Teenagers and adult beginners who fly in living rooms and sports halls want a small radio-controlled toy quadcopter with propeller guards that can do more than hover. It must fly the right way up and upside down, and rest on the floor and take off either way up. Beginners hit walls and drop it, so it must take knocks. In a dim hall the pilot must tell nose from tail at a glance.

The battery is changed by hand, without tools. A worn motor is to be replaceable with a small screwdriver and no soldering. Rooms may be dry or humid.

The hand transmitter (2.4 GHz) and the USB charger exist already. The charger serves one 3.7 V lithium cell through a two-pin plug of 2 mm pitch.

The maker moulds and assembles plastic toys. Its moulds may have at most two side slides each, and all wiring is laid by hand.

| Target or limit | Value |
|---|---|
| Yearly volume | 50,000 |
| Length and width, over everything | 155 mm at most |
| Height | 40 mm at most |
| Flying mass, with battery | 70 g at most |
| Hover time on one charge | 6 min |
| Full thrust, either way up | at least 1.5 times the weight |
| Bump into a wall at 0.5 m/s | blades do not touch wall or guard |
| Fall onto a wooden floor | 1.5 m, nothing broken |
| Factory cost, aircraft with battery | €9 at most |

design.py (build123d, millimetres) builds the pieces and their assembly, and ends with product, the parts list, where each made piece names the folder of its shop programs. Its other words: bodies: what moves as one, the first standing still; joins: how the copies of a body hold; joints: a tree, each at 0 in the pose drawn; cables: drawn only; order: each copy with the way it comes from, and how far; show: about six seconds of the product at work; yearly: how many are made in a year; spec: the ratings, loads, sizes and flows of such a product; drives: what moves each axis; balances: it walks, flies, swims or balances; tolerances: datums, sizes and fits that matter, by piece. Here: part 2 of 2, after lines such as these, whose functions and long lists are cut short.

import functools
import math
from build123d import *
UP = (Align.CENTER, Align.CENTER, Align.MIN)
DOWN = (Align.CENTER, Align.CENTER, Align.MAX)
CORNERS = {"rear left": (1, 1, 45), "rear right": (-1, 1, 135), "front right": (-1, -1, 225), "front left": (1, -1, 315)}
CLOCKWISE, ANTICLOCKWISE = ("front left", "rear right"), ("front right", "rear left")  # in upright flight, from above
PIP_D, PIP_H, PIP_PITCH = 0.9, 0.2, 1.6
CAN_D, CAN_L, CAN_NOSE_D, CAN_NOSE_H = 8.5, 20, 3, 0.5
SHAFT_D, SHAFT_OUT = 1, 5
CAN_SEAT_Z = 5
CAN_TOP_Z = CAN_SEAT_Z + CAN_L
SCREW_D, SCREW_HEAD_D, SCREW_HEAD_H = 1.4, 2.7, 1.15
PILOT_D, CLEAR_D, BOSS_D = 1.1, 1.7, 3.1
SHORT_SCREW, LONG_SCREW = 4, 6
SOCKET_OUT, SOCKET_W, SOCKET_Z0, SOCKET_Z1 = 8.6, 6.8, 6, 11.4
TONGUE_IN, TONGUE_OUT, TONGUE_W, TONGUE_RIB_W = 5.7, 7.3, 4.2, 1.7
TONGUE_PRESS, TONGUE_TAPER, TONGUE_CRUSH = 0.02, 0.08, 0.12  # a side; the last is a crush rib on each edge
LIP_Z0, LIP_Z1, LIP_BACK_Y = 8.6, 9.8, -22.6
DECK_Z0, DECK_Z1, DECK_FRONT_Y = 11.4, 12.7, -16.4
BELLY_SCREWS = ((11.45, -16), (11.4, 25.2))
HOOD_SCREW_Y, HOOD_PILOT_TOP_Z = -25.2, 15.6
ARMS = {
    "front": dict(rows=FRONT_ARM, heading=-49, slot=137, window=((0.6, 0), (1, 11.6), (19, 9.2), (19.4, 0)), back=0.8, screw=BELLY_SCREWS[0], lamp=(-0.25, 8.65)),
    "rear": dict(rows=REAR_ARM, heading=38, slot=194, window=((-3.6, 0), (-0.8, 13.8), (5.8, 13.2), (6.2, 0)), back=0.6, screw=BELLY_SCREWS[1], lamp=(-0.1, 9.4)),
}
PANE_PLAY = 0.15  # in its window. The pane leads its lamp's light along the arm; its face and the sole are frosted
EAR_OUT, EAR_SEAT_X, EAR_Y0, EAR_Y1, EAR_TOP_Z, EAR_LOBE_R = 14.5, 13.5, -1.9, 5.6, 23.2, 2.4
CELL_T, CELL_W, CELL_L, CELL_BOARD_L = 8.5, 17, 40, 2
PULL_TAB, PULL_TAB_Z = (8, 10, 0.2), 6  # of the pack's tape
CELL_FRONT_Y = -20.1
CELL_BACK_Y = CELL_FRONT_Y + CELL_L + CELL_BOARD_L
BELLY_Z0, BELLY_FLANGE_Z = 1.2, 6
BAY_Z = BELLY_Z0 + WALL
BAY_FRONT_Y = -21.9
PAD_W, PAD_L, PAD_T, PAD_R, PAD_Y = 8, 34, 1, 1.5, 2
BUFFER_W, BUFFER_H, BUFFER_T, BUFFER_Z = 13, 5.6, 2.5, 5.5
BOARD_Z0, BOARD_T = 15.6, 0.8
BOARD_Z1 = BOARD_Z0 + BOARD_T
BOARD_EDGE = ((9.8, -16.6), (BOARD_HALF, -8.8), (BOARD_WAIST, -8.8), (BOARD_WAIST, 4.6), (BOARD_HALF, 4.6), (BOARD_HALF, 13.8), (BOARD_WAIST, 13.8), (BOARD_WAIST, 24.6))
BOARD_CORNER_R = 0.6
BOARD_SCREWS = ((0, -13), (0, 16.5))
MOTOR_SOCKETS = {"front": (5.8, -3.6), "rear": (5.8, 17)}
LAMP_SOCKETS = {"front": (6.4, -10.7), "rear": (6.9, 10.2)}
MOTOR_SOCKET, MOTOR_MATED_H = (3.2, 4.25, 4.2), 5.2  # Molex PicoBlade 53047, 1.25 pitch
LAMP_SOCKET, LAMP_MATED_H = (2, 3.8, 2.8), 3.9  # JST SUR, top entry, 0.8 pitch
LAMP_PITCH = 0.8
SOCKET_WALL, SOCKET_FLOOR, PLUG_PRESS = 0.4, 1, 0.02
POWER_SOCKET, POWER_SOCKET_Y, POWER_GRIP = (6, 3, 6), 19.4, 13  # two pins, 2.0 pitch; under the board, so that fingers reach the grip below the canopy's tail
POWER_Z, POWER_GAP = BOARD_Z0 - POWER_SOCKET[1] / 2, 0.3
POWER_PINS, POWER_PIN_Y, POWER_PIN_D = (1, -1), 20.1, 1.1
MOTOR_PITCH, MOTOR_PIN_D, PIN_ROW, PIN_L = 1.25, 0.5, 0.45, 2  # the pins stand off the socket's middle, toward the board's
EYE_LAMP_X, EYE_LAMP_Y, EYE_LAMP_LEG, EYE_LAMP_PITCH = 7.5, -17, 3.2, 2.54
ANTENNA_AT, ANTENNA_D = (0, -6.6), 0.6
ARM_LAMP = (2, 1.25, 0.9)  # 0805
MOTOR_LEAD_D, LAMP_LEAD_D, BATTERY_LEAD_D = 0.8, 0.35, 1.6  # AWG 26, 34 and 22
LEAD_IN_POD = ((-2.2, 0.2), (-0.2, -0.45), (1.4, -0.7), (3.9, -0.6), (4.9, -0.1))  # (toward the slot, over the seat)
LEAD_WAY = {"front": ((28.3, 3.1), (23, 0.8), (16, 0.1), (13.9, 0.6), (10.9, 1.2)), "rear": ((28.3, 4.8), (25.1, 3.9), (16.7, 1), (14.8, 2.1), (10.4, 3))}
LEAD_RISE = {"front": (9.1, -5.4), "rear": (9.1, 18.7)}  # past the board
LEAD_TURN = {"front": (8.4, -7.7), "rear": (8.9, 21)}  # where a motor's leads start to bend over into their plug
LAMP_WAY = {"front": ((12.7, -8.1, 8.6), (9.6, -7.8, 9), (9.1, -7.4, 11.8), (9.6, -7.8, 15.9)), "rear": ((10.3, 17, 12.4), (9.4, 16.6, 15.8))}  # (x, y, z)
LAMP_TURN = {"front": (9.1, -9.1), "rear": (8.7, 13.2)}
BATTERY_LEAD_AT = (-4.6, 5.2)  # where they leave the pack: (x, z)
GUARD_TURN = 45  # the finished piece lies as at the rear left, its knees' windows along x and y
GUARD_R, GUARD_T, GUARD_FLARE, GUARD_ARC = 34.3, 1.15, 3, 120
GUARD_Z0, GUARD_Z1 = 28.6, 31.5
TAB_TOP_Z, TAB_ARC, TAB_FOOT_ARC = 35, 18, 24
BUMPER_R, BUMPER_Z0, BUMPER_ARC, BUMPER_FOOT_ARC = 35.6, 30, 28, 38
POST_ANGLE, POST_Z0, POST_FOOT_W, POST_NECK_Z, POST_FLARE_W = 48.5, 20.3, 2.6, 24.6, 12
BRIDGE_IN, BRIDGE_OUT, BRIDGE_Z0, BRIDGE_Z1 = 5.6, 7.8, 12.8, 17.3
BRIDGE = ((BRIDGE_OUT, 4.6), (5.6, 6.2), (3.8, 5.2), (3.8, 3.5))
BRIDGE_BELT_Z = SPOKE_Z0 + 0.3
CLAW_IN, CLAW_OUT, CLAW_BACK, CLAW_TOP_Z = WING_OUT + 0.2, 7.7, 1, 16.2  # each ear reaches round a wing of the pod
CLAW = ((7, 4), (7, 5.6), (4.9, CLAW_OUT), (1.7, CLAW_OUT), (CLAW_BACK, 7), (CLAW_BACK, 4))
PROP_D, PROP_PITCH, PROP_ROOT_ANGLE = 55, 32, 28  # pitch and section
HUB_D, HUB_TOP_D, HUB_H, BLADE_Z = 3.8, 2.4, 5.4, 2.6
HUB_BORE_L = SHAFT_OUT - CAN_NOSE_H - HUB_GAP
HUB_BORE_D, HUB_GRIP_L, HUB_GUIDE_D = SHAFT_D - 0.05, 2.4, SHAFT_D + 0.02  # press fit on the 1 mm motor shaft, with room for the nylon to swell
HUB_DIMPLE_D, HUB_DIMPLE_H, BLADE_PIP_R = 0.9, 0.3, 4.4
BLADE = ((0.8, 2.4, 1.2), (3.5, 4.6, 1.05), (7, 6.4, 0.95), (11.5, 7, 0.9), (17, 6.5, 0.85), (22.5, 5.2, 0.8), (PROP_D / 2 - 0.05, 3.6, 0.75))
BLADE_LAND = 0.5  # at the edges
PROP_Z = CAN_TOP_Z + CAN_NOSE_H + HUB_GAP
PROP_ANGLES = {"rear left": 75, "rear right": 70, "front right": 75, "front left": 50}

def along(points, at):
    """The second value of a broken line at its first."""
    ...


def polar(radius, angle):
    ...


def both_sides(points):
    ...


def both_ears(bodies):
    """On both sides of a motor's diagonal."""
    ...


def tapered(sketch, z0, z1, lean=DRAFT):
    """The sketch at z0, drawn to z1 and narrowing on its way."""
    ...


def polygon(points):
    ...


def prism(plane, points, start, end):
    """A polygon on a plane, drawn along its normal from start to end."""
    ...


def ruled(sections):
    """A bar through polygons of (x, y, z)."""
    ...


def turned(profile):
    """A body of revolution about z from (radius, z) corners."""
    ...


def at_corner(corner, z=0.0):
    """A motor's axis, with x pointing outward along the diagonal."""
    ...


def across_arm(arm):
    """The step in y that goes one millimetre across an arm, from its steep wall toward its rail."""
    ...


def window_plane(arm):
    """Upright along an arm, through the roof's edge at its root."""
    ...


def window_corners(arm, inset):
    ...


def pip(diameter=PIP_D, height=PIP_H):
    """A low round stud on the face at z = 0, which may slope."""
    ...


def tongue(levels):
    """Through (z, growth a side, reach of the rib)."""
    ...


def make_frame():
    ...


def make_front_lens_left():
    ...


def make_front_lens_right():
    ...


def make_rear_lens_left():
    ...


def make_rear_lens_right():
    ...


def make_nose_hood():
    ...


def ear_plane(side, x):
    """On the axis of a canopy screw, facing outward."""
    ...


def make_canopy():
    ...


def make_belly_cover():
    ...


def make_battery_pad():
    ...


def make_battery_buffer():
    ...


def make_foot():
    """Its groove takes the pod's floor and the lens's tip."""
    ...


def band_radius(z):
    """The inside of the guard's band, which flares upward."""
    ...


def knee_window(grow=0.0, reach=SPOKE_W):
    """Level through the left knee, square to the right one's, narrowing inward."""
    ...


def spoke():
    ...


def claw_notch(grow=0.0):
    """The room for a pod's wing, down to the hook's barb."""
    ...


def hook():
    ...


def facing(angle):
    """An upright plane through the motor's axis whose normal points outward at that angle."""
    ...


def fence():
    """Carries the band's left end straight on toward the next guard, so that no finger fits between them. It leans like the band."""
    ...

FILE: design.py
def guard_elevation():
    """What is left of the guard's hoop: the band, two flaring posts and the tab that it stands on when inverted."""
    width = lambda arc: GUARD_R * math.sin(math.radians(arc / 2))
    foot, flare = POST_FOOT_W / 2, POST_FLARE_W / 2
    with BuildPart() as kept:
        add(prism(Plane.XY, [(0, 0), *(polar(50, GUARD_ARC * k / 4) for k in range(-2, 3))], GUARD_Z0, GUARD_Z1))
        for side in (1, -1):
            with BuildSketch(facing(side * POST_ANGLE).offset(28)):
                with BuildLine():
                    Polyline((-foot - 0.2, POST_NECK_Z), (-foot, POST_Z0), (foot, POST_Z0), (foot + 0.2, POST_NECK_Z))
                    RadiusArc((foot + 0.2, POST_NECK_Z), (flare, GUARD_Z0 + 0.1), 5.5)
                    Polyline((flare, GUARD_Z0 + 0.1), (flare, GUARD_Z0 + 1), (-flare, GUARD_Z0 + 1), (-flare, GUARD_Z0 + 0.1))
                    RadiusArc((-flare, GUARD_Z0 + 0.1), (-foot - 0.2, POST_NECK_Z), 5.5)
                make_face()
            extrude(amount=8)
        add(prism(facing(0), [(-width(TAB_FOOT_ARC), GUARD_Z1), (width(TAB_FOOT_ARC), GUARD_Z1), (width(TAB_ARC), TAB_TOP_Z), (-width(TAB_ARC), TAB_TOP_Z)], 28, 38))
    return kept.part


@functools.cache
def make_guard():
    low, high = POST_Z0 - 1, TAB_TOP_Z + 1
    with BuildPart() as guard:
        add(turned([(band_radius(low), low), (band_radius(low) + GUARD_T, low), (GUARD_R, GUARD_Z1), (GUARD_R - 0.1, high), (band_radius(high), high)]).rotate(Axis.Z, 180))
        add(guard_elevation(), mode=Mode.INTERSECT)
        # bumper outside the tab
        with BuildSketch(Plane.XY.offset(BUMPER_Z0)):
            with BuildLine():
                inner, tip, foot = GUARD_R - 0.5, BUMPER_ARC / 2, BUMPER_FOOT_ARC / 2 + 1.5
                ThreePointArc(polar(BUMPER_R, -tip), (BUMPER_R, 0), polar(BUMPER_R, tip))
                Line(polar(BUMPER_R, tip), polar(inner, foot))
                ThreePointArc(polar(inner, foot), (inner, 0), polar(inner, -foot))
                Line(polar(inner, -foot), polar(BUMPER_R, -tip))
            make_face()
        extrude(amount=GUARD_Z1 - BUMPER_Z0)
        # fences toward the neighbouring guards
        add(both_ears([fence()]))
        # spokes with their open knees
        add(both_ears([spoke()]))
        add(both_ears([knee_window()]), mode=Mode.SUBTRACT)
        # bridge round the pod, with a claw and a hook at each end
        for outline, top in ((BRIDGE, BRIDGE_Z1), (CLAW, CLAW_TOP_Z)):
            for z in (BRIDGE_Z0, top):
                add(tapered(polygon([*outline, *((x, -y) for x, y in outline[::-1])]), BRIDGE_BELT_Z, z))
        add(turned([(0, BRIDGE_Z0), (BRIDGE_IN + 0.04, BRIDGE_Z0), (BRIDGE_IN, BRIDGE_BELT_Z), (BRIDGE_IN + 0.08, BRIDGE_Z1), (0, BRIDGE_Z1)]).rotate(Axis.Z, 180), mode=Mode.SUBTRACT)
        add(both_ears([claw_notch()]), mode=Mode.SUBTRACT)
        add(both_ears(hook()))
        # shoulder, tongue with its crush ribs, and the tongue's rib running out into the bridge
        half, rib = SOCKET_W / 2 - 0.3, TONGUE_RIB_W / 2 + TONGUE_PRESS
        add(tapered(polygon([(TONGUE_IN - 0.06, -half), (BRIDGE_OUT - 0.1, -half), (BRIDGE_OUT - 0.1, half), (TONGUE_IN - 0.06, half)]), BRIDGE_Z0, SOCKET_Z1))
        add(tongue([(SOCKET_Z0, -0.25, SOCKET_OUT - 0.5), (SOCKET_Z0 + 0.6, TONGUE_PRESS - TONGUE_TAPER, SOCKET_OUT - 0.25),
                    (SOCKET_Z1, TONGUE_PRESS, SOCKET_OUT - 0.15)]))
        edge, middle = TONGUE_W / 2, (TONGUE_IN + TONGUE_OUT) / 2
        for side in (1, -1):
            add(ruled([[(middle - half, side * (edge - 0.2), z), (middle + half, side * (edge - 0.2), z), (middle + 0.05, side * (edge + out), z), (middle - 0.05, side * (edge + out), z)]
                       for z, half, out in ((SOCKET_Z1 - 3, 0.25, -0.08), (SOCKET_Z1 - 1.8, 0.35, TONGUE_CRUSH - 0.02), (SOCKET_Z1, 0.4, TONGUE_CRUSH))]))
        add(ruled([[(TONGUE_OUT, -w, z), (out, -w, z), (out, w, z), (TONGUE_OUT, w, z)]
                   for z, w, out in ((SOCKET_Z1, rib, SOCKET_OUT - 0.15), (BRIDGE_BELT_Z, rib + 0.06, SOCKET_OUT - 0.1), (BRIDGE_Z1 - 1, rib, BRIDGE_OUT - 0.2))]))
    with BuildPart() as squared:
        add(guard.part, rotation=(0, 0, GUARD_TURN))
    return squared.part


def blade_slope(radius, hand):
    """Rise of the blade across its width. hand: 1 turns anticlockwise from above, -1 clockwise."""
    return hand * min(PROP_PITCH / (2 * math.pi * radius), math.tan(math.radians(PROP_ROOT_ANGLE)))


def blade_section(radius, width, thick, hand):
    """A symmetric section, so that the blade lifts alike in both directions."""
    slope = blade_slope(radius, hand)
    point = lambda across, up: Vector(radius, across * width / 2, BLADE_Z + slope * across * width / 2 + up / 2 * math.hypot(1, slope))
    faces = [Edge.make_three_point_arc(point(side, side * BLADE_LAND), point(0, side * thick), point(-side, side * BLADE_LAND)) for side in (1, -1)]
    return Wire([faces[0], Edge.make_line(faces[0] @ 1, point(-1, -BLADE_LAND)), faces[1], Edge.make_line(faces[1] @ 1, point(1, BLADE_LAND))])


@functools.cache
def propeller(hand):
    with BuildPart() as prop:
        blade = Solid.make_loft([blade_section(*row, hand) for row in BLADE])
        add([blade, blade.rotate(Axis.Z, 180)])
        # hub with a domed, dimpled top
        with BuildSketch(Plane.YZ):
            with BuildLine():
                crest, shoulder = (HUB_TOP_D / 2, HUB_H), (HUB_D / 2, HUB_H - 1.4)
                Polyline(crest, (HUB_DIMPLE_D / 2, HUB_H), (HUB_DIMPLE_D / 2 - 0.15, HUB_H - HUB_DIMPLE_H), (0, HUB_H - HUB_DIMPLE_H), (0, 0), (HUB_D / 2 - 0.3, 0), (HUB_D / 2, 1.2), shoulder)
                RadiusArc(crest, shoulder, 1.8)
            make_face()
        revolve(axis=Axis.Z)
        # blind bore: lead-in, guide and grip
        guide, grip = HUB_GUIDE_D / 2, HUB_BORE_L - HUB_GRIP_L
        add(turned([(0, 0), (guide + 0.3, 0), (guide, 0.3), (guide, grip - 0.2), (HUB_BORE_D / 2, grip), (HUB_BORE_D / 2, HUB_BORE_L), (0, HUB_BORE_L)]), mode=Mode.SUBTRACT)
        # pips on both blades, which keeps them in balance
        for radius in (BLADE_PIP_R + k * PIP_PITCH for k in range(1 if hand < 0 else 2)):
            add([pip().moved(Location((side * radius, 0, BLADE_Z + 0.6))) for side in (1, -1)])
    return prop.part


def make_propeller_a():
    return propeller(-1)


def make_propeller_b():
    return propeller(1)


# ---------------------------------------------------------------- board and bought parts


def board_outline():
    with BuildSketch() as outline:
        Polygon(*BOARD_EDGE, *((-x, y) for x, y in BOARD_EDGE[::-1]), align=None)
        fillet(outline.vertices(), BOARD_CORNER_R)
    return outline.sketch


def make_control_board():
    with BuildPart() as board:
        extrude(board_outline(), amount=BOARD_T, dir=(0, 0, 1))
        with Locations(*[(x, y, BOARD_T) for x, y in BOARD_SCREWS]):
            Hole(CLEAR_D / 2)
        with Locations(*[(x, POWER_PIN_Y, BOARD_T) for x in POWER_PINS]):
            Hole(POWER_PIN_D / 2)
        with Locations(*both_sides([(x - PIN_ROW, y, BOARD_T) for x, y in MOTOR_SOCKETS.values()])), GridLocations(0, MOTOR_PITCH, 1, 2):
            Hole(MOTOR_PIN_D / 2)
        with Locations((*ANTENNA_AT, BOARD_T)):
            Hole(ANTENNA_D / 2)
    return board.part


def make_motor_can():
    with BuildPart() as can:
        Cylinder(CAN_D / 2, CAN_L, align=DOWN)
        fillet(can.edges().group_by(Axis.Z)[-1], 0.4)
        chamfer(can.edges().group_by(Axis.Z)[0], 0.15)
        Cylinder(CAN_NOSE_D / 2, CAN_NOSE_H, align=UP)
        with Locations((0, 0, -CAN_L)):
            Cylinder(CAN_D / 2 - 0.5, 0.4, align=UP, mode=Mode.SUBTRACT)  # the brush cap lies inside the rim
        with PolarLocations(0.3 * CAN_D, 3, 90):
            Hole(0.35, 0.6)
        with Locations((0, 0, CAN_NOSE_H)):
            Hole(SHAFT_D / 2 + 0.03, CAN_L - 1.5)
    return can.part


def make_motor_shaft():
    with BuildPart() as shaft:
        with Locations((0, 0, SHAFT_OUT)):
            Cylinder(SHAFT_D / 2, SHAFT_OUT + CAN_L - 3, align=DOWN)
        chamfer(shaft.edges().group_by(Axis.Z)[-1], 0.1)
    return shaft.part


def make_battery():
    """From its front end along +y: the pouch, then its protection board and thermistor under tape, and the tab that it is pulled out by."""
    with BuildPart() as cell:
        Box(CELL_W, CELL_L, CELL_T, align=(Align.CENTER, Align.MIN, Align.MIN))
        fillet(cell.edges().filter_by(Axis.Y), 1.8)
        fillet(cell.faces().sort_by(Axis.Y)[0].edges(), 0.8)
        with Locations((0, CELL_L, 0)):
            Box(CELL_W - 4, CELL_BOARD_L, CELL_T - 2, align=(Align.CENTER, Align.MIN, Align.MIN))
        with Locations((0, CELL_L + CELL_BOARD_L, PULL_TAB_Z)):
            Box(*PULL_TAB, align=(Align.CENTER, Align.MIN, Align.MIN))
    return cell.part


def keyed_mouth(length, width, grow=0.0):
    """A plug's section, with one corner cut so that it goes in one way only."""
    x, y = length / 2 - SOCKET_WALL + grow, width / 2 - SOCKET_WALL + grow
    return polygon([(-x, -y), (x, -y), (x, y - 0.7), (x - 0.7, y), (-x, y)])


def socket(length, width, height):
    with BuildPart() as part:
        Box(length, width, height, align=UP)
        extrude(keyed_mouth(length, width).moved(Location((0, 0, SOCKET_FLOOR))), amount=height, mode=Mode.SUBTRACT)
    return part.part


def plug(length, width, height, mated):
    with BuildPart() as part:
        extrude(keyed_mouth(length, width, PLUG_PRESS).moved(Location((0, 0, SOCKET_FLOOR))), amount=height - SOCKET_FLOOR)
        chamfer(part.faces().sort_by(Axis.Z)[0].edges(), 0.3)
        with Locations((0, 0, height)):
            Box(length - 0.4, width - 0.2, mated - height, align=UP)
    return part.part


def make_motor_socket():
    with BuildPart() as header:
        add(socket(*MOTOR_SOCKET))
        with Locations((-PIN_ROW, 0)), GridLocations(0, MOTOR_PITCH, 1, 2):
            Cylinder(MOTOR_PIN_D / 2 - 0.08, PIN_L, align=DOWN)
    return header.part


def make_motor_plug():
    return plug(*MOTOR_SOCKET, MOTOR_MATED_H)


def make_lamp_socket():
    return socket(*LAMP_SOCKET)


def make_lamp_plug():
    return plug(*LAMP_SOCKET, LAMP_MATED_H)


def make_power_socket():
    """It lies on its +y face."""
    with BuildPart() as header:
        add(socket(*POWER_SOCKET))
        with BuildSketch(Plane.ZX.offset(POWER_SOCKET[1] / 2)):
            with Locations(*[(POWER_PIN_Y - POWER_SOCKET_Y, x) for x in POWER_PINS]):
                Circle(POWER_PIN_D / 2 - 0.1)
        extrude(amount=PIN_L)
    return header.part


def make_battery_plug():
    """With ribs for finger and thumb near its end."""
    length, width, height = POWER_SOCKET
    with BuildPart() as part:
        add(plug(*POWER_SOCKET, height + POWER_GRIP))
        with Locations(*[(0, 0, height + POWER_GRIP - 2 * k) for k in range(3)]):
            Box(length + 0.4, width - 0.2, 0.8, align=DOWN)
    return part.part


def make_eye_lamp():
    """LED 3 mm: flange on z = 0, legs below it."""
    with BuildPart() as lamp:
        Cylinder(1.5, 5.2, align=UP)
        fillet(lamp.edges().group_by(Axis.Z)[-1], 1.45)
        Cylinder(1.9, 1, align=UP)
        with GridLocations(EYE_LAMP_PITCH, 0, 2, 1):
            Box(0.5, 0.5, EYE_LAMP_LEG, align=DOWN)
    return lamp.part


def make_arm_lamp():
    """It shines along +z."""
    with BuildPart() as lamp:
        Box(*ARM_LAMP, align=UP)
        chamfer(lamp.faces().sort_by(Axis.Z)[-1].edges().filter_by(Axis.Y), 0.3)
    return lamp.part


def tapping_screw(length):
    with BuildPart() as screw:
        add(turned([(0, -length), (0.15, -length), (SCREW_D / 2, 1.12 - length), (SCREW_D / 2, 0), (SCREW_HEAD_D / 2, 0), (SCREW_HEAD_D / 2, 0.65),
                    (0.95, SCREW_HEAD_H), (0, SCREW_HEAD_H)]))
        with Locations((0, 0, SCREW_HEAD_H)):
            for turn in (0, 90):
                Box(1.5, 0.35, 0.6, rotation=(0, 0, turn), align=DOWN, mode=Mode.SUBTRACT)
    return screw.part


def make_short_screw():
    return tapping_screw(SHORT_SCREW)


def make_long_screw():
    return tapping_screw(LONG_SCREW)


# ---------------------------------------------------------------- places and leads


def on_board(places, corner):
    x, y = places[corner.split()[0]]
    side = CORNERS[corner][0]
    return Location((side * x, y, BOARD_Z1), (0, 0, 90 - 90 * side))


def on_pane(arm, side):
    """An arm lamp lies with its face on the inner end of its lens's pane, and shines outward through it."""
    plane, (toward_rail, z) = window_plane(arm), ARMS[arm]["lamp"]
    (a, z0), (b, z1), *_ = window_corners(arm, PANE_PLAY)
    across = plane.z_dir * math.copysign(1, plane.z_dir.Y * across_arm(arm))
    beam = (plane.x_dir * (z1 - z0) - plane.y_dir * (b - a)).normalized()
    back = plane.from_local_coords((a + (b - a) * (z - z0) / (z1 - z0), z, 0)) + across * toward_rail - beam * ARM_LAMP[2]
    return Plane(*(Vector(side * v.X, v.Y, v.Z) for v in (back, across, beam)))


def in_arm(corner):
    return on_pane(corner.split()[0], CORNERS[corner][0]).location


def on_shaft(corner):
    return Location(at_corner(corner, PROP_Z).position, (0, 0, PROP_ANGLES[corner]))


POWER_PLACE = Location((0, POWER_SOCKET_Y, POWER_Z), (-90, 0, 180))
BUFFER_PLACE = Location((0, BAY_FRONT_Y, BUFFER_Z), (-89, 0, 0))


def cable(diameter, finish, points, side=1):
    """A lead through (x, y, z) points of the left side; at each it follows the circle through its neighbours."""
    points = [Vector(side * x, y, z) for x, y, z in points]
    steps = [(b - a) / (b - a).length ** 2 for a, b in zip(points, points[1:])]
    ways = [before + after for before, after in zip([Vector(), *steps], [*steps, Vector()])]
    return {"d": diameter, "finish": finish, "through": [["frame", [round(v, 2) for v in p], [round(v, 3) for v in w.normalized()]] for p, w in zip(points, ways)]}


def arch(start, end, z, straight=0.1):
    """Up from (x, y) at start, over, and straight down into a plug at end."""
    start, end = Vector(*start, z + straight), Vector(*end, z + straight)
    half = (end - start) / 2
    over = [start + half + half * along_it + Vector(0, 0, half.length * up) for along_it, up in (polar(1, turn) for turn in (180, 135, 90, 45, 0))]
    return [*map(tuple, over), (end.X, end.Y, z)]


def in_channel(arm, x, under_roof):
    """A point in an arm's channel, beside the steep wall."""
    wall, top = (along([(row[0], row[k]) for row in ARMS[arm]["rows"]], x) for k in (1, 5))
    return x, wall + across_arm(arm) * 1.66, top - 1.1 - under_roof


def motor_lead(corner, pole):
    """pole 1 is the plus lead, which runs on top in the arm; -1 the minus lead, which takes the outside of the bend where they rise."""
    arm, (side, fore_aft, _) = corner.split()[0], CORNERS[corner]
    centre, slot = at_corner(f"{arm} left").position, ARMS[arm]["slot"]
    in_pod = lambda out, z: tuple(centre + Vector(*polar(out, slot), z) + Vector(*polar(0.45 * pole, slot + 90), 0))
    (x, y), (turn_x, turn_y), top = MOTOR_SOCKETS[arm], LEAD_TURN[arm], BOARD_Z1 + MOTOR_MATED_H
    drop, lay = 1.1 - 0.5 * pole, pole * fore_aft
    points = [*(in_pod(out, CAN_SEAT_Z + z) for out, z in LEAD_IN_POD),
              *(in_channel(arm, at, drop + sag) for at, sag in LEAD_WAY[arm]), (LEAD_RISE[arm][0], LEAD_RISE[arm][1] + 0.5 * lay, BOARD_Z0 + 0.4),
              *arch((turn_x - 0.25 * pole, turn_y + 0.45 * lay), (x, y + MOTOR_PITCH / 2 * lay), top)]
    colours = ("red", "blue") if corner in CLOCKWISE else ("white", "black")
    return cable(MOTOR_LEAD_D, colours[pole < 0] + " pvc", points, side)


def lamp_lead(corner, pole):
    """pole 1 is the anode's lead. It ends on pin 1, which lies toward the tail in the left sockets and toward the nose in the right ones."""
    arm, (side, fore_aft, _) = corner.split()[0], CORNERS[corner]
    (x, y), (turn_x, turn_y), top = LAMP_SOCKETS[arm], LAMP_TURN[arm], BOARD_Z1 + LAMP_MATED_H
    lay = pole * side
    points = [tuple(on_pane(arm, 1).from_local_coords((-0.7 * lay * fore_aft, 0, 0))), *((at, way + 0.3 * lay, z) for at, way, z in LAMP_WAY[arm]),
              *arch((turn_x, turn_y + 0.4 * lay), (x, y + LAMP_PITCH / 2 * lay), top)]
    return cable(LAMP_LEAD_D, ("red" if pole > 0 else "black") + " pvc", points, side)


def battery_lead(pole):
    """From a corner of the pack, which leaves the latch free, in a half circle up into the plug."""
    plug_end, (x, z) = POWER_SOCKET_Y + POWER_SOCKET[2] + POWER_GRIP, BATTERY_LEAD_AT
    start, half = Vector(pole + x, plug_end + 0.4, z), Vector(-x, 0, POWER_Z - z) / 2
    loop = [tuple(start + half + half * up + Vector(0, half.length * out, 0)) for out, up in (polar(1, turn) for turn in (-90, -45, 0, 45, 90))]
    return cable(BATTERY_LEAD_D, ("red" if pole > 0 else "black") + " silicone", [(pole + x, CELL_BACK_Y, z), (pole + x, plug_end - 3, z), *loop, (pole, plug_end, POWER_Z)])


def aerial():
    """A quarter wave at 2.4 GHz, 31 mm, laid under the canopy's roof."""
    x, y = ANTENNA_AT
    return cable(ANTENNA_D, "white pvc", [(x, y, BOARD_Z1), (x, y, BOARD_Z1 + 3.5), (x, y + 3.5, BOARD_Z1 + 8), (x, y + 12, BOARD_Z1 + 10), (x, y + 24, BOARD_Z1 + 9.8)])


if __name__ == "__main__":
    assembly = Compound(children=[
        Location() * make_frame(),  # Frame-1
        Location() * make_canopy(),  # Canopy-1
        Location() * make_nose_hood(),  # Nose hood-1
        Location() * make_belly_cover(),  # Belly cover-1
        Location() * make_front_lens_left(),  # Front lens left-1
        Location() * make_front_lens_right(),  # Front lens right-1
        Location() * make_rear_lens_left(),  # Rear lens left-1
        Location() * make_rear_lens_right(),  # Rear lens right-1
        *[at_corner(c) * Rotation(0, 0, -GUARD_TURN) * make_guard() for c in CORNERS],  # Guard
        *[at_corner(c) * make_foot() for c in CORNERS],  # Foot
        *[at_corner(c, CAN_TOP_Z) * make_motor_can() for c in CORNERS],  # Motor can
        *[at_corner(c, CAN_TOP_Z) * make_motor_shaft() for c in CORNERS],  # Motor shaft
        *[on_shaft(c) * make_propeller_a() for c in CLOCKWISE],  # Propeller A
        *[on_shaft(c) * make_propeller_b() for c in ANTICLOCKWISE],  # Propeller B
        Location((0, 0, BOARD_Z0)) * make_control_board(),  # Control board-1
        *[on_board(MOTOR_SOCKETS, c) * make_motor_socket() for c in CORNERS],  # Motor socket
        *[on_board(MOTOR_SOCKETS, c) * make_motor_plug() for c in CORNERS],  # Motor plug
        *[on_board(LAMP_SOCKETS, c) * make_lamp_socket() for c in CORNERS],  # Lamp socket
        *[on_board(LAMP_SOCKETS, c) * make_lamp_plug() for c in CORNERS],  # Lamp plug
        POWER_PLACE * make_power_socket(),  # Power socket-1
        POWER_PLACE * make_battery_plug(),  # Battery plug-1
        *[Location((side * EYE_LAMP_X, EYE_LAMP_Y, BOARD_Z1 + 0.25), (90, 0, 0)) * make_eye_lamp() for side in (1, -1)],  # Eye lamp
        *[in_arm(c) * make_arm_lamp() for c in ("front left", "front right")],  # Front lamp
        *[in_arm(c) * make_arm_lamp() for c in ("rear left", "rear right")],  # Rear lamp
        Location((0, CELL_FRONT_Y, BAY_Z)) * make_battery(),  # Battery-1
        Location((0, PAD_Y, DECK_Z0 - PAD_T)) * make_battery_pad(),  # Battery pad-1
        BUFFER_PLACE * make_battery_buffer(),  # Battery buffer-1
        *[Location((x, y, BOARD_Z1)) * make_short_screw() for x, y in BOARD_SCREWS],  # Board screw
        *[ear_plane(side, EAR_SEAT_X).location * make_long_screw() for side in (1, -1)],  # Canopy screw
        *[Location((x, y, BELLY_FLANGE_Z), (180, 0, 0)) * make_long_screw() for x, y in both_sides(BELLY_SCREWS)],  # Belly screw
        Location((0, HOOD_SCREW_Y, LIP_Z0), (180, 0, 0)) * make_long_screw(),  # Hood screw-1
    ])

NUMBER = {corner: k + 1 for k, corner in enumerate(CORNERS)}
PROPELLER = {**{c: f"Propeller A-{k + 1}" for k, c in enumerate(CLOCKWISE)}, **{c: f"Propeller B-{k + 1}" for k, c in enumerate(ANTICLOCKWISE)}}
LENS_OF_LAMP = {"Front lamp-1": "Front lens left-1", "Front lamp-2": "Front lens right-1", "Rear lamp-1": "Rear lens left-1", "Rear lamp-2": "Rear lens right-1"}
MOTOR = "coreless motor 8.5 x 20, shaft 1, 3.7 V, 46000 rpm"
TOP_RPM = 31000
BLACK = "#1c1c1e plastic"
copies = lambda piece, count=4: [f"{piece}-{k + 1}" for k in range(count)]
rotors = lambda turns: {f"{c} rotor": 360 * turns * (-1 if c in CLOCKWISE else 1) for c in CORNERS}
FROM_ABOVE, FROM_BELOW, FROM_BEHIND = [0, 0, 1], [0, 0, -1], [0, 1, 0]

product = {
    "name": "Aerobatic toy quadcopter with propeller guards",
    "yearly": 50000,
    "pieces": {
        "Frame": {"folder": "frame", "material": "ABS", "finish": BLACK},
        "Canopy": {"folder": "canopy", "material": "ABS", "finish": BLACK},
        "Nose hood": {"folder": "nose_hood", "material": "ABS", "finish": "#dedee0 plastic"},
        "Belly cover": {"folder": "belly_cover", "material": "ABS", "finish": BLACK},
        "Front lens left": {"folder": "front_lens_left", "material": "PC", "finish": "clear"},
        "Front lens right": {"folder": "front_lens_right", "material": "PC", "finish": "clear"},
        "Rear lens left": {"folder": "rear_lens_left", "material": "PC", "finish": "#d81e28 plastic"},
        "Rear lens right": {"folder": "rear_lens_right", "material": "PC", "finish": "#d81e28 plastic"},
        "Guard": {"folder": "guard", "material": "PA6", "finish": BLACK},
        "Foot": {"folder": "foot", "material": "TPE", "finish": "black rubber"},
        "Propeller A": {"folder": "propeller_a", "material": "PA6", "finish": BLACK},
        "Propeller B": {"folder": "propeller_b", "material": "PA6", "finish": BLACK},
        "Control board": {"folder": "control_board", "material": "FR4", "finish": "green"},
        "Battery pad": {"folder": "battery_pad", "material": "foam", "finish": "black foam"},
        "Battery buffer": {"folder": "battery_buffer", "material": "foam", "finish": "black foam"},
        "Motor can": {"bought": MOTOR, "material": "steel, nickel plated", "finish": "nickel", "grams": 5.47},
        "Motor shaft": {"bought": MOTOR, "material": "stainless steel", "finish": "steel", "grams": 0.18},
        "Battery": {"bought": "lithium polymer pouch battery 851740, 3.7 V, 0.45 Ah, 25C, with protection board and thermistor", "material": "foil pouch, lithium polymer", "finish": "silver foil", "grams": 12},
        "Battery plug": {"bought": "keyed two-pin battery plug, 2.0 pitch, 9 A, with ribbed grip", "material": "PA6", "finish": "black plastic", "grams": 0.5},
        "Power socket": {"bought": "keyed two-pin battery socket, 2.0 pitch, 9 A, right angle", "material": "PA6", "finish": "white plastic", "grams": 0.25},
        "Motor socket": {"bought": "keyed two-pin header, 1.25 pitch, 2.5 A, upright", "material": "PA6", "finish": "white plastic", "grams": 0.06},
        "Motor plug": {"bought": "keyed two-pin crimp plug, 1.25 pitch, 2.5 A", "material": "PA6", "finish": "white plastic", "grams": 0.04},
        "Lamp socket": {"bought": "keyed two-pin header, 0.8 pitch, 0.5 A, upright", "material": "PA6", "finish": "white plastic", "grams": 0.03},
        "Lamp plug": {"bought": "keyed two-pin plug, 0.8 pitch, 0.5 A", "material": "PA6", "finish": "white plastic", "grams": 0.02},
        "Eye lamp": {"bought": "LED 3 mm, blue, 20 mA, legs cropped", "material": "epoxy", "finish": "#2f7fe8 plastic", "grams": 0.12},
        "Front lamp": {"bought": "wired LED 0805, blue, 20 mA", "material": "epoxy", "finish": "#2f7fe8 plastic", "grams": 0.02},
        "Rear lamp": {"bought": "wired LED 0805, red, 20 mA", "material": "epoxy", "finish": "#d81e28 plastic", "grams": 0.02},
        "Board screw": {"bought": f"TAPPING {SCREW_D}x{SHORT_SCREW}"},
        "Canopy screw": {"bought": f"TAPPING {SCREW_D}x{LONG_SCREW}", "finish": "blackened steel"},
        "Belly screw": {"bought": f"TAPPING {SCREW_D}x{LONG_SCREW}"},
        "Hood screw": {"bought": f"TAPPING {SCREW_D}x{LONG_SCREW}"},
    },
    "bodies": {"frame": ["Frame-1"], **{f"{c} rotor": [f"Motor shaft-{n}", PROPELLER[c]] for c, n in NUMBER.items()}},
    "joins": [
        *[[copy, "Frame-1", "press"] for copy in copies("Motor can") + copies("Guard")],
        *[[copy, "Frame-1", "snap"] for copy in copies("Foot") + copies("Guard")],
        *[[PROPELLER[c], f"Motor shaft-{n}", "press"] for c, n in NUMBER.items()],
        *[[copy, "Control board-1", "solder"] for copy in copies("Motor socket") + copies("Lamp socket") + copies("Eye lamp", 2) + ["Power socket-1"]],
        *[[lamp, lens_copy, "glue"] for lamp, lens_copy in LENS_OF_LAMP.items()],  # clear glue
        ["Battery pad-1", "Frame-1", "glue"], ["Battery buffer-1", "Belly cover-1", "glue"],  # by their own adhesive backs
        *[[f"{kind} plug-{n}", f"{kind} socket-{n}", "press"] for kind in ("Motor", "Lamp") for n in NUMBER.values()],
        ["Battery plug-1", "Power socket-1", "press"],
        ["Battery-1", "Belly cover-1", "snap"],
    ],
    "joints": [{"name": f"{c} rotor", "type": "hinge", "on": "frame", "moves": f"{c} rotor", "at": list(at_corner(c, CAN_TOP_Z).position), "axis": [0, 0, 1]} for c in CORNERS],
    # 0.76 mN m an ampere, less 0.12 A of friction: 2 A lasting, and 2.2 A at the peak, where the board limits it.
    # With the propeller on: 22,000 rpm and 1.1 A in hover; at full throttle 31,000 rpm and 29 gf on a fresh cell, 29,000 rpm and 26 gf at 3.7 V. A reversal from hover takes 0.2 s.
    "drives": [{"joint": f"{c} rotor", "by": [f"Motor can-{n}", f"Motor shaft-{n}"], "rated": 0.0014, "peak": 0.0016, "speed": 6 * TOP_RPM} for c, n in NUMBER.items()],
    "balances": True,
    # Rails:  VBAT 3.7 V, 4.6 A in hover and 8.9 A at most (4 x 2.2 A and the lamps), from the 11 A cell through its protection, two AWG 22 leads and the 9 A plug into J1; the plug is the main switch.
    #         +3V0, 30 mA of the 300 that regulator U4 gives, to controller U1, inertial sensor U2 and radio U3, all on the board.
    # Motors: front left, front right, rear left, rear right each on an H-bridge of four 5 A MOSFETs (Q1 to Q16), 2.5 A sockets J2 to J5, two AWG 26 leads each in the arm's channel.
    #         Leg A is plus in upright flight, and takes the red or white lead: on pin 2 of J2 and J5, which turn their motors clockwise, and on pin 1 of J3 and J4.
    #         Gates U5 to U9 lock the two switches of a leg against each other; the four reverse together, and brake in a reset.
    #         A shunt under each bridge lets comparators U10 and U11 chop it at 2.2 A in a start, a reversal or a jam, and tells the controller its current.
    # Lamps:  arm lamps on sockets J6 to J9, two leads each, the red one on pin 1; eye lamps D1 and D2 on the board; all fed from VBAT and switched by Q17.
    # Aerial: a wire on J10. No brake, encoder, fan or stop button: the controller is to switch the bridges off on a lost signal, a low cell, a jammed rotor or a crash.
    # Its firmware, the transmitter and the charger are no part of this design
    "cables": [*(lead(c, pole) for lead in (motor_lead, lamp_lead) for c in CORNERS for pole in (1, -1)), battery_lead(1), battery_lead(-1), aerial()],

    "order": [
        {"put": ["Frame-1"]},
        {"put": ["Battery pad-1"], "from": FROM_BELOW, "travel": 20},
        # the board goes in before any lead; the plugs then come up through the deck's windows beside its waist
        {"group": "board", "steps": [{"put": ["Control board-1"]}, {"put": ["Power socket-1"], "from": FROM_BELOW, "travel": 10},
                                     {"put": copies("Motor socket") + copies("Lamp socket") + copies("Eye lamp", 2), "from": FROM_ABOVE, "travel": 10}]},
        {"put": ["@board"], "from": FROM_ABOVE, "travel": 20},
        {"put": copies("Board screw", 2), "from": FROM_ABOVE, "travel": 20},
        # motors, arm lamps and battery come with their plugs on their leads, and a motor's plug goes ahead of it through the foot's hole;
        # here each plug is listed at the step where it is plugged in
        *[{"put": [f"Motor can-{n}", f"Motor shaft-{n}"], "from": FROM_ABOVE, "travel": 25} for n in NUMBER.values()],
        {"put": copies("Motor plug"), "from": FROM_ABOVE, "travel": 15},
        # each lens shuts its arm's leads in, and the foot then holds its tip
        *[step for lamp, lens_copy in LENS_OF_LAMP.items() for step in (
            {"group": lens_copy[:-2].lower(), "steps": [{"put": [lens_copy]}, {"put": [lamp], "from": FROM_ABOVE, "travel": 12}]},
            {"put": ["@" + lens_copy[:-2].lower()], "from": FROM_BELOW, "travel": 20})],
        {"put": copies("Foot"), "from": FROM_BELOW, "travel": 10},
        {"put": copies("Lamp plug"), "from": FROM_ABOVE, "travel": 15},
        {"group": "belly", "steps": [{"put": ["Belly cover-1"]}, {"put": ["Battery buffer-1"], "from": FROM_ABOVE, "travel": 12}]},
        {"put": ["@belly"], "from": FROM_BELOW, "travel": 15},
        {"put": copies("Belly screw"), "from": FROM_BELOW, "travel": 15},
        {"put": ["Nose hood-1"], "from": FROM_ABOVE, "travel": 25},
        {"put": ["Hood screw-1"], "from": FROM_BELOW, "travel": 15},
        {"put": ["Canopy-1"], "from": FROM_ABOVE, "travel": 25},
        {"put": ["Canopy screw-1"], "from": [1, 0, 0], "travel": 15},
        {"put": ["Canopy screw-2"], "from": [-1, 0, 0], "travel": 15},
        {"put": copies("Guard"), "from": FROM_ABOVE, "travel": 25},
        {"put": list(PROPELLER.values()), "from": FROM_ABOVE, "travel": 15},
        {"put": ["Battery-1"], "from": FROM_BEHIND, "travel": 60},
        {"put": ["Battery plug-1"], "from": FROM_BEHIND, "travel": 20},
    ],
    "show": [{"light": True, "seconds": 0.5}, {"move": rotors(2), "seconds": 1.5}, {"move": rotors(8), "seconds": 2, "steady": True}, {"move": rotors(0), "seconds": 2.5}],
    # the widest bore that passes still grips the shaft
    "tolerances": {name: {"features": [{"at": [HUB_BORE_D / 2, 0, HUB_BORE_L - 1], "size": [-0.03, 0.03]}]} for name in ("Propeller A", "Propeller B")},
    "spec": {"size": [140, 140, 35], "grams": 61, "volts": 3.7, "watts": 17, "run_hours": 0.1, "use": "toy", "rpm": TOP_RPM},
}
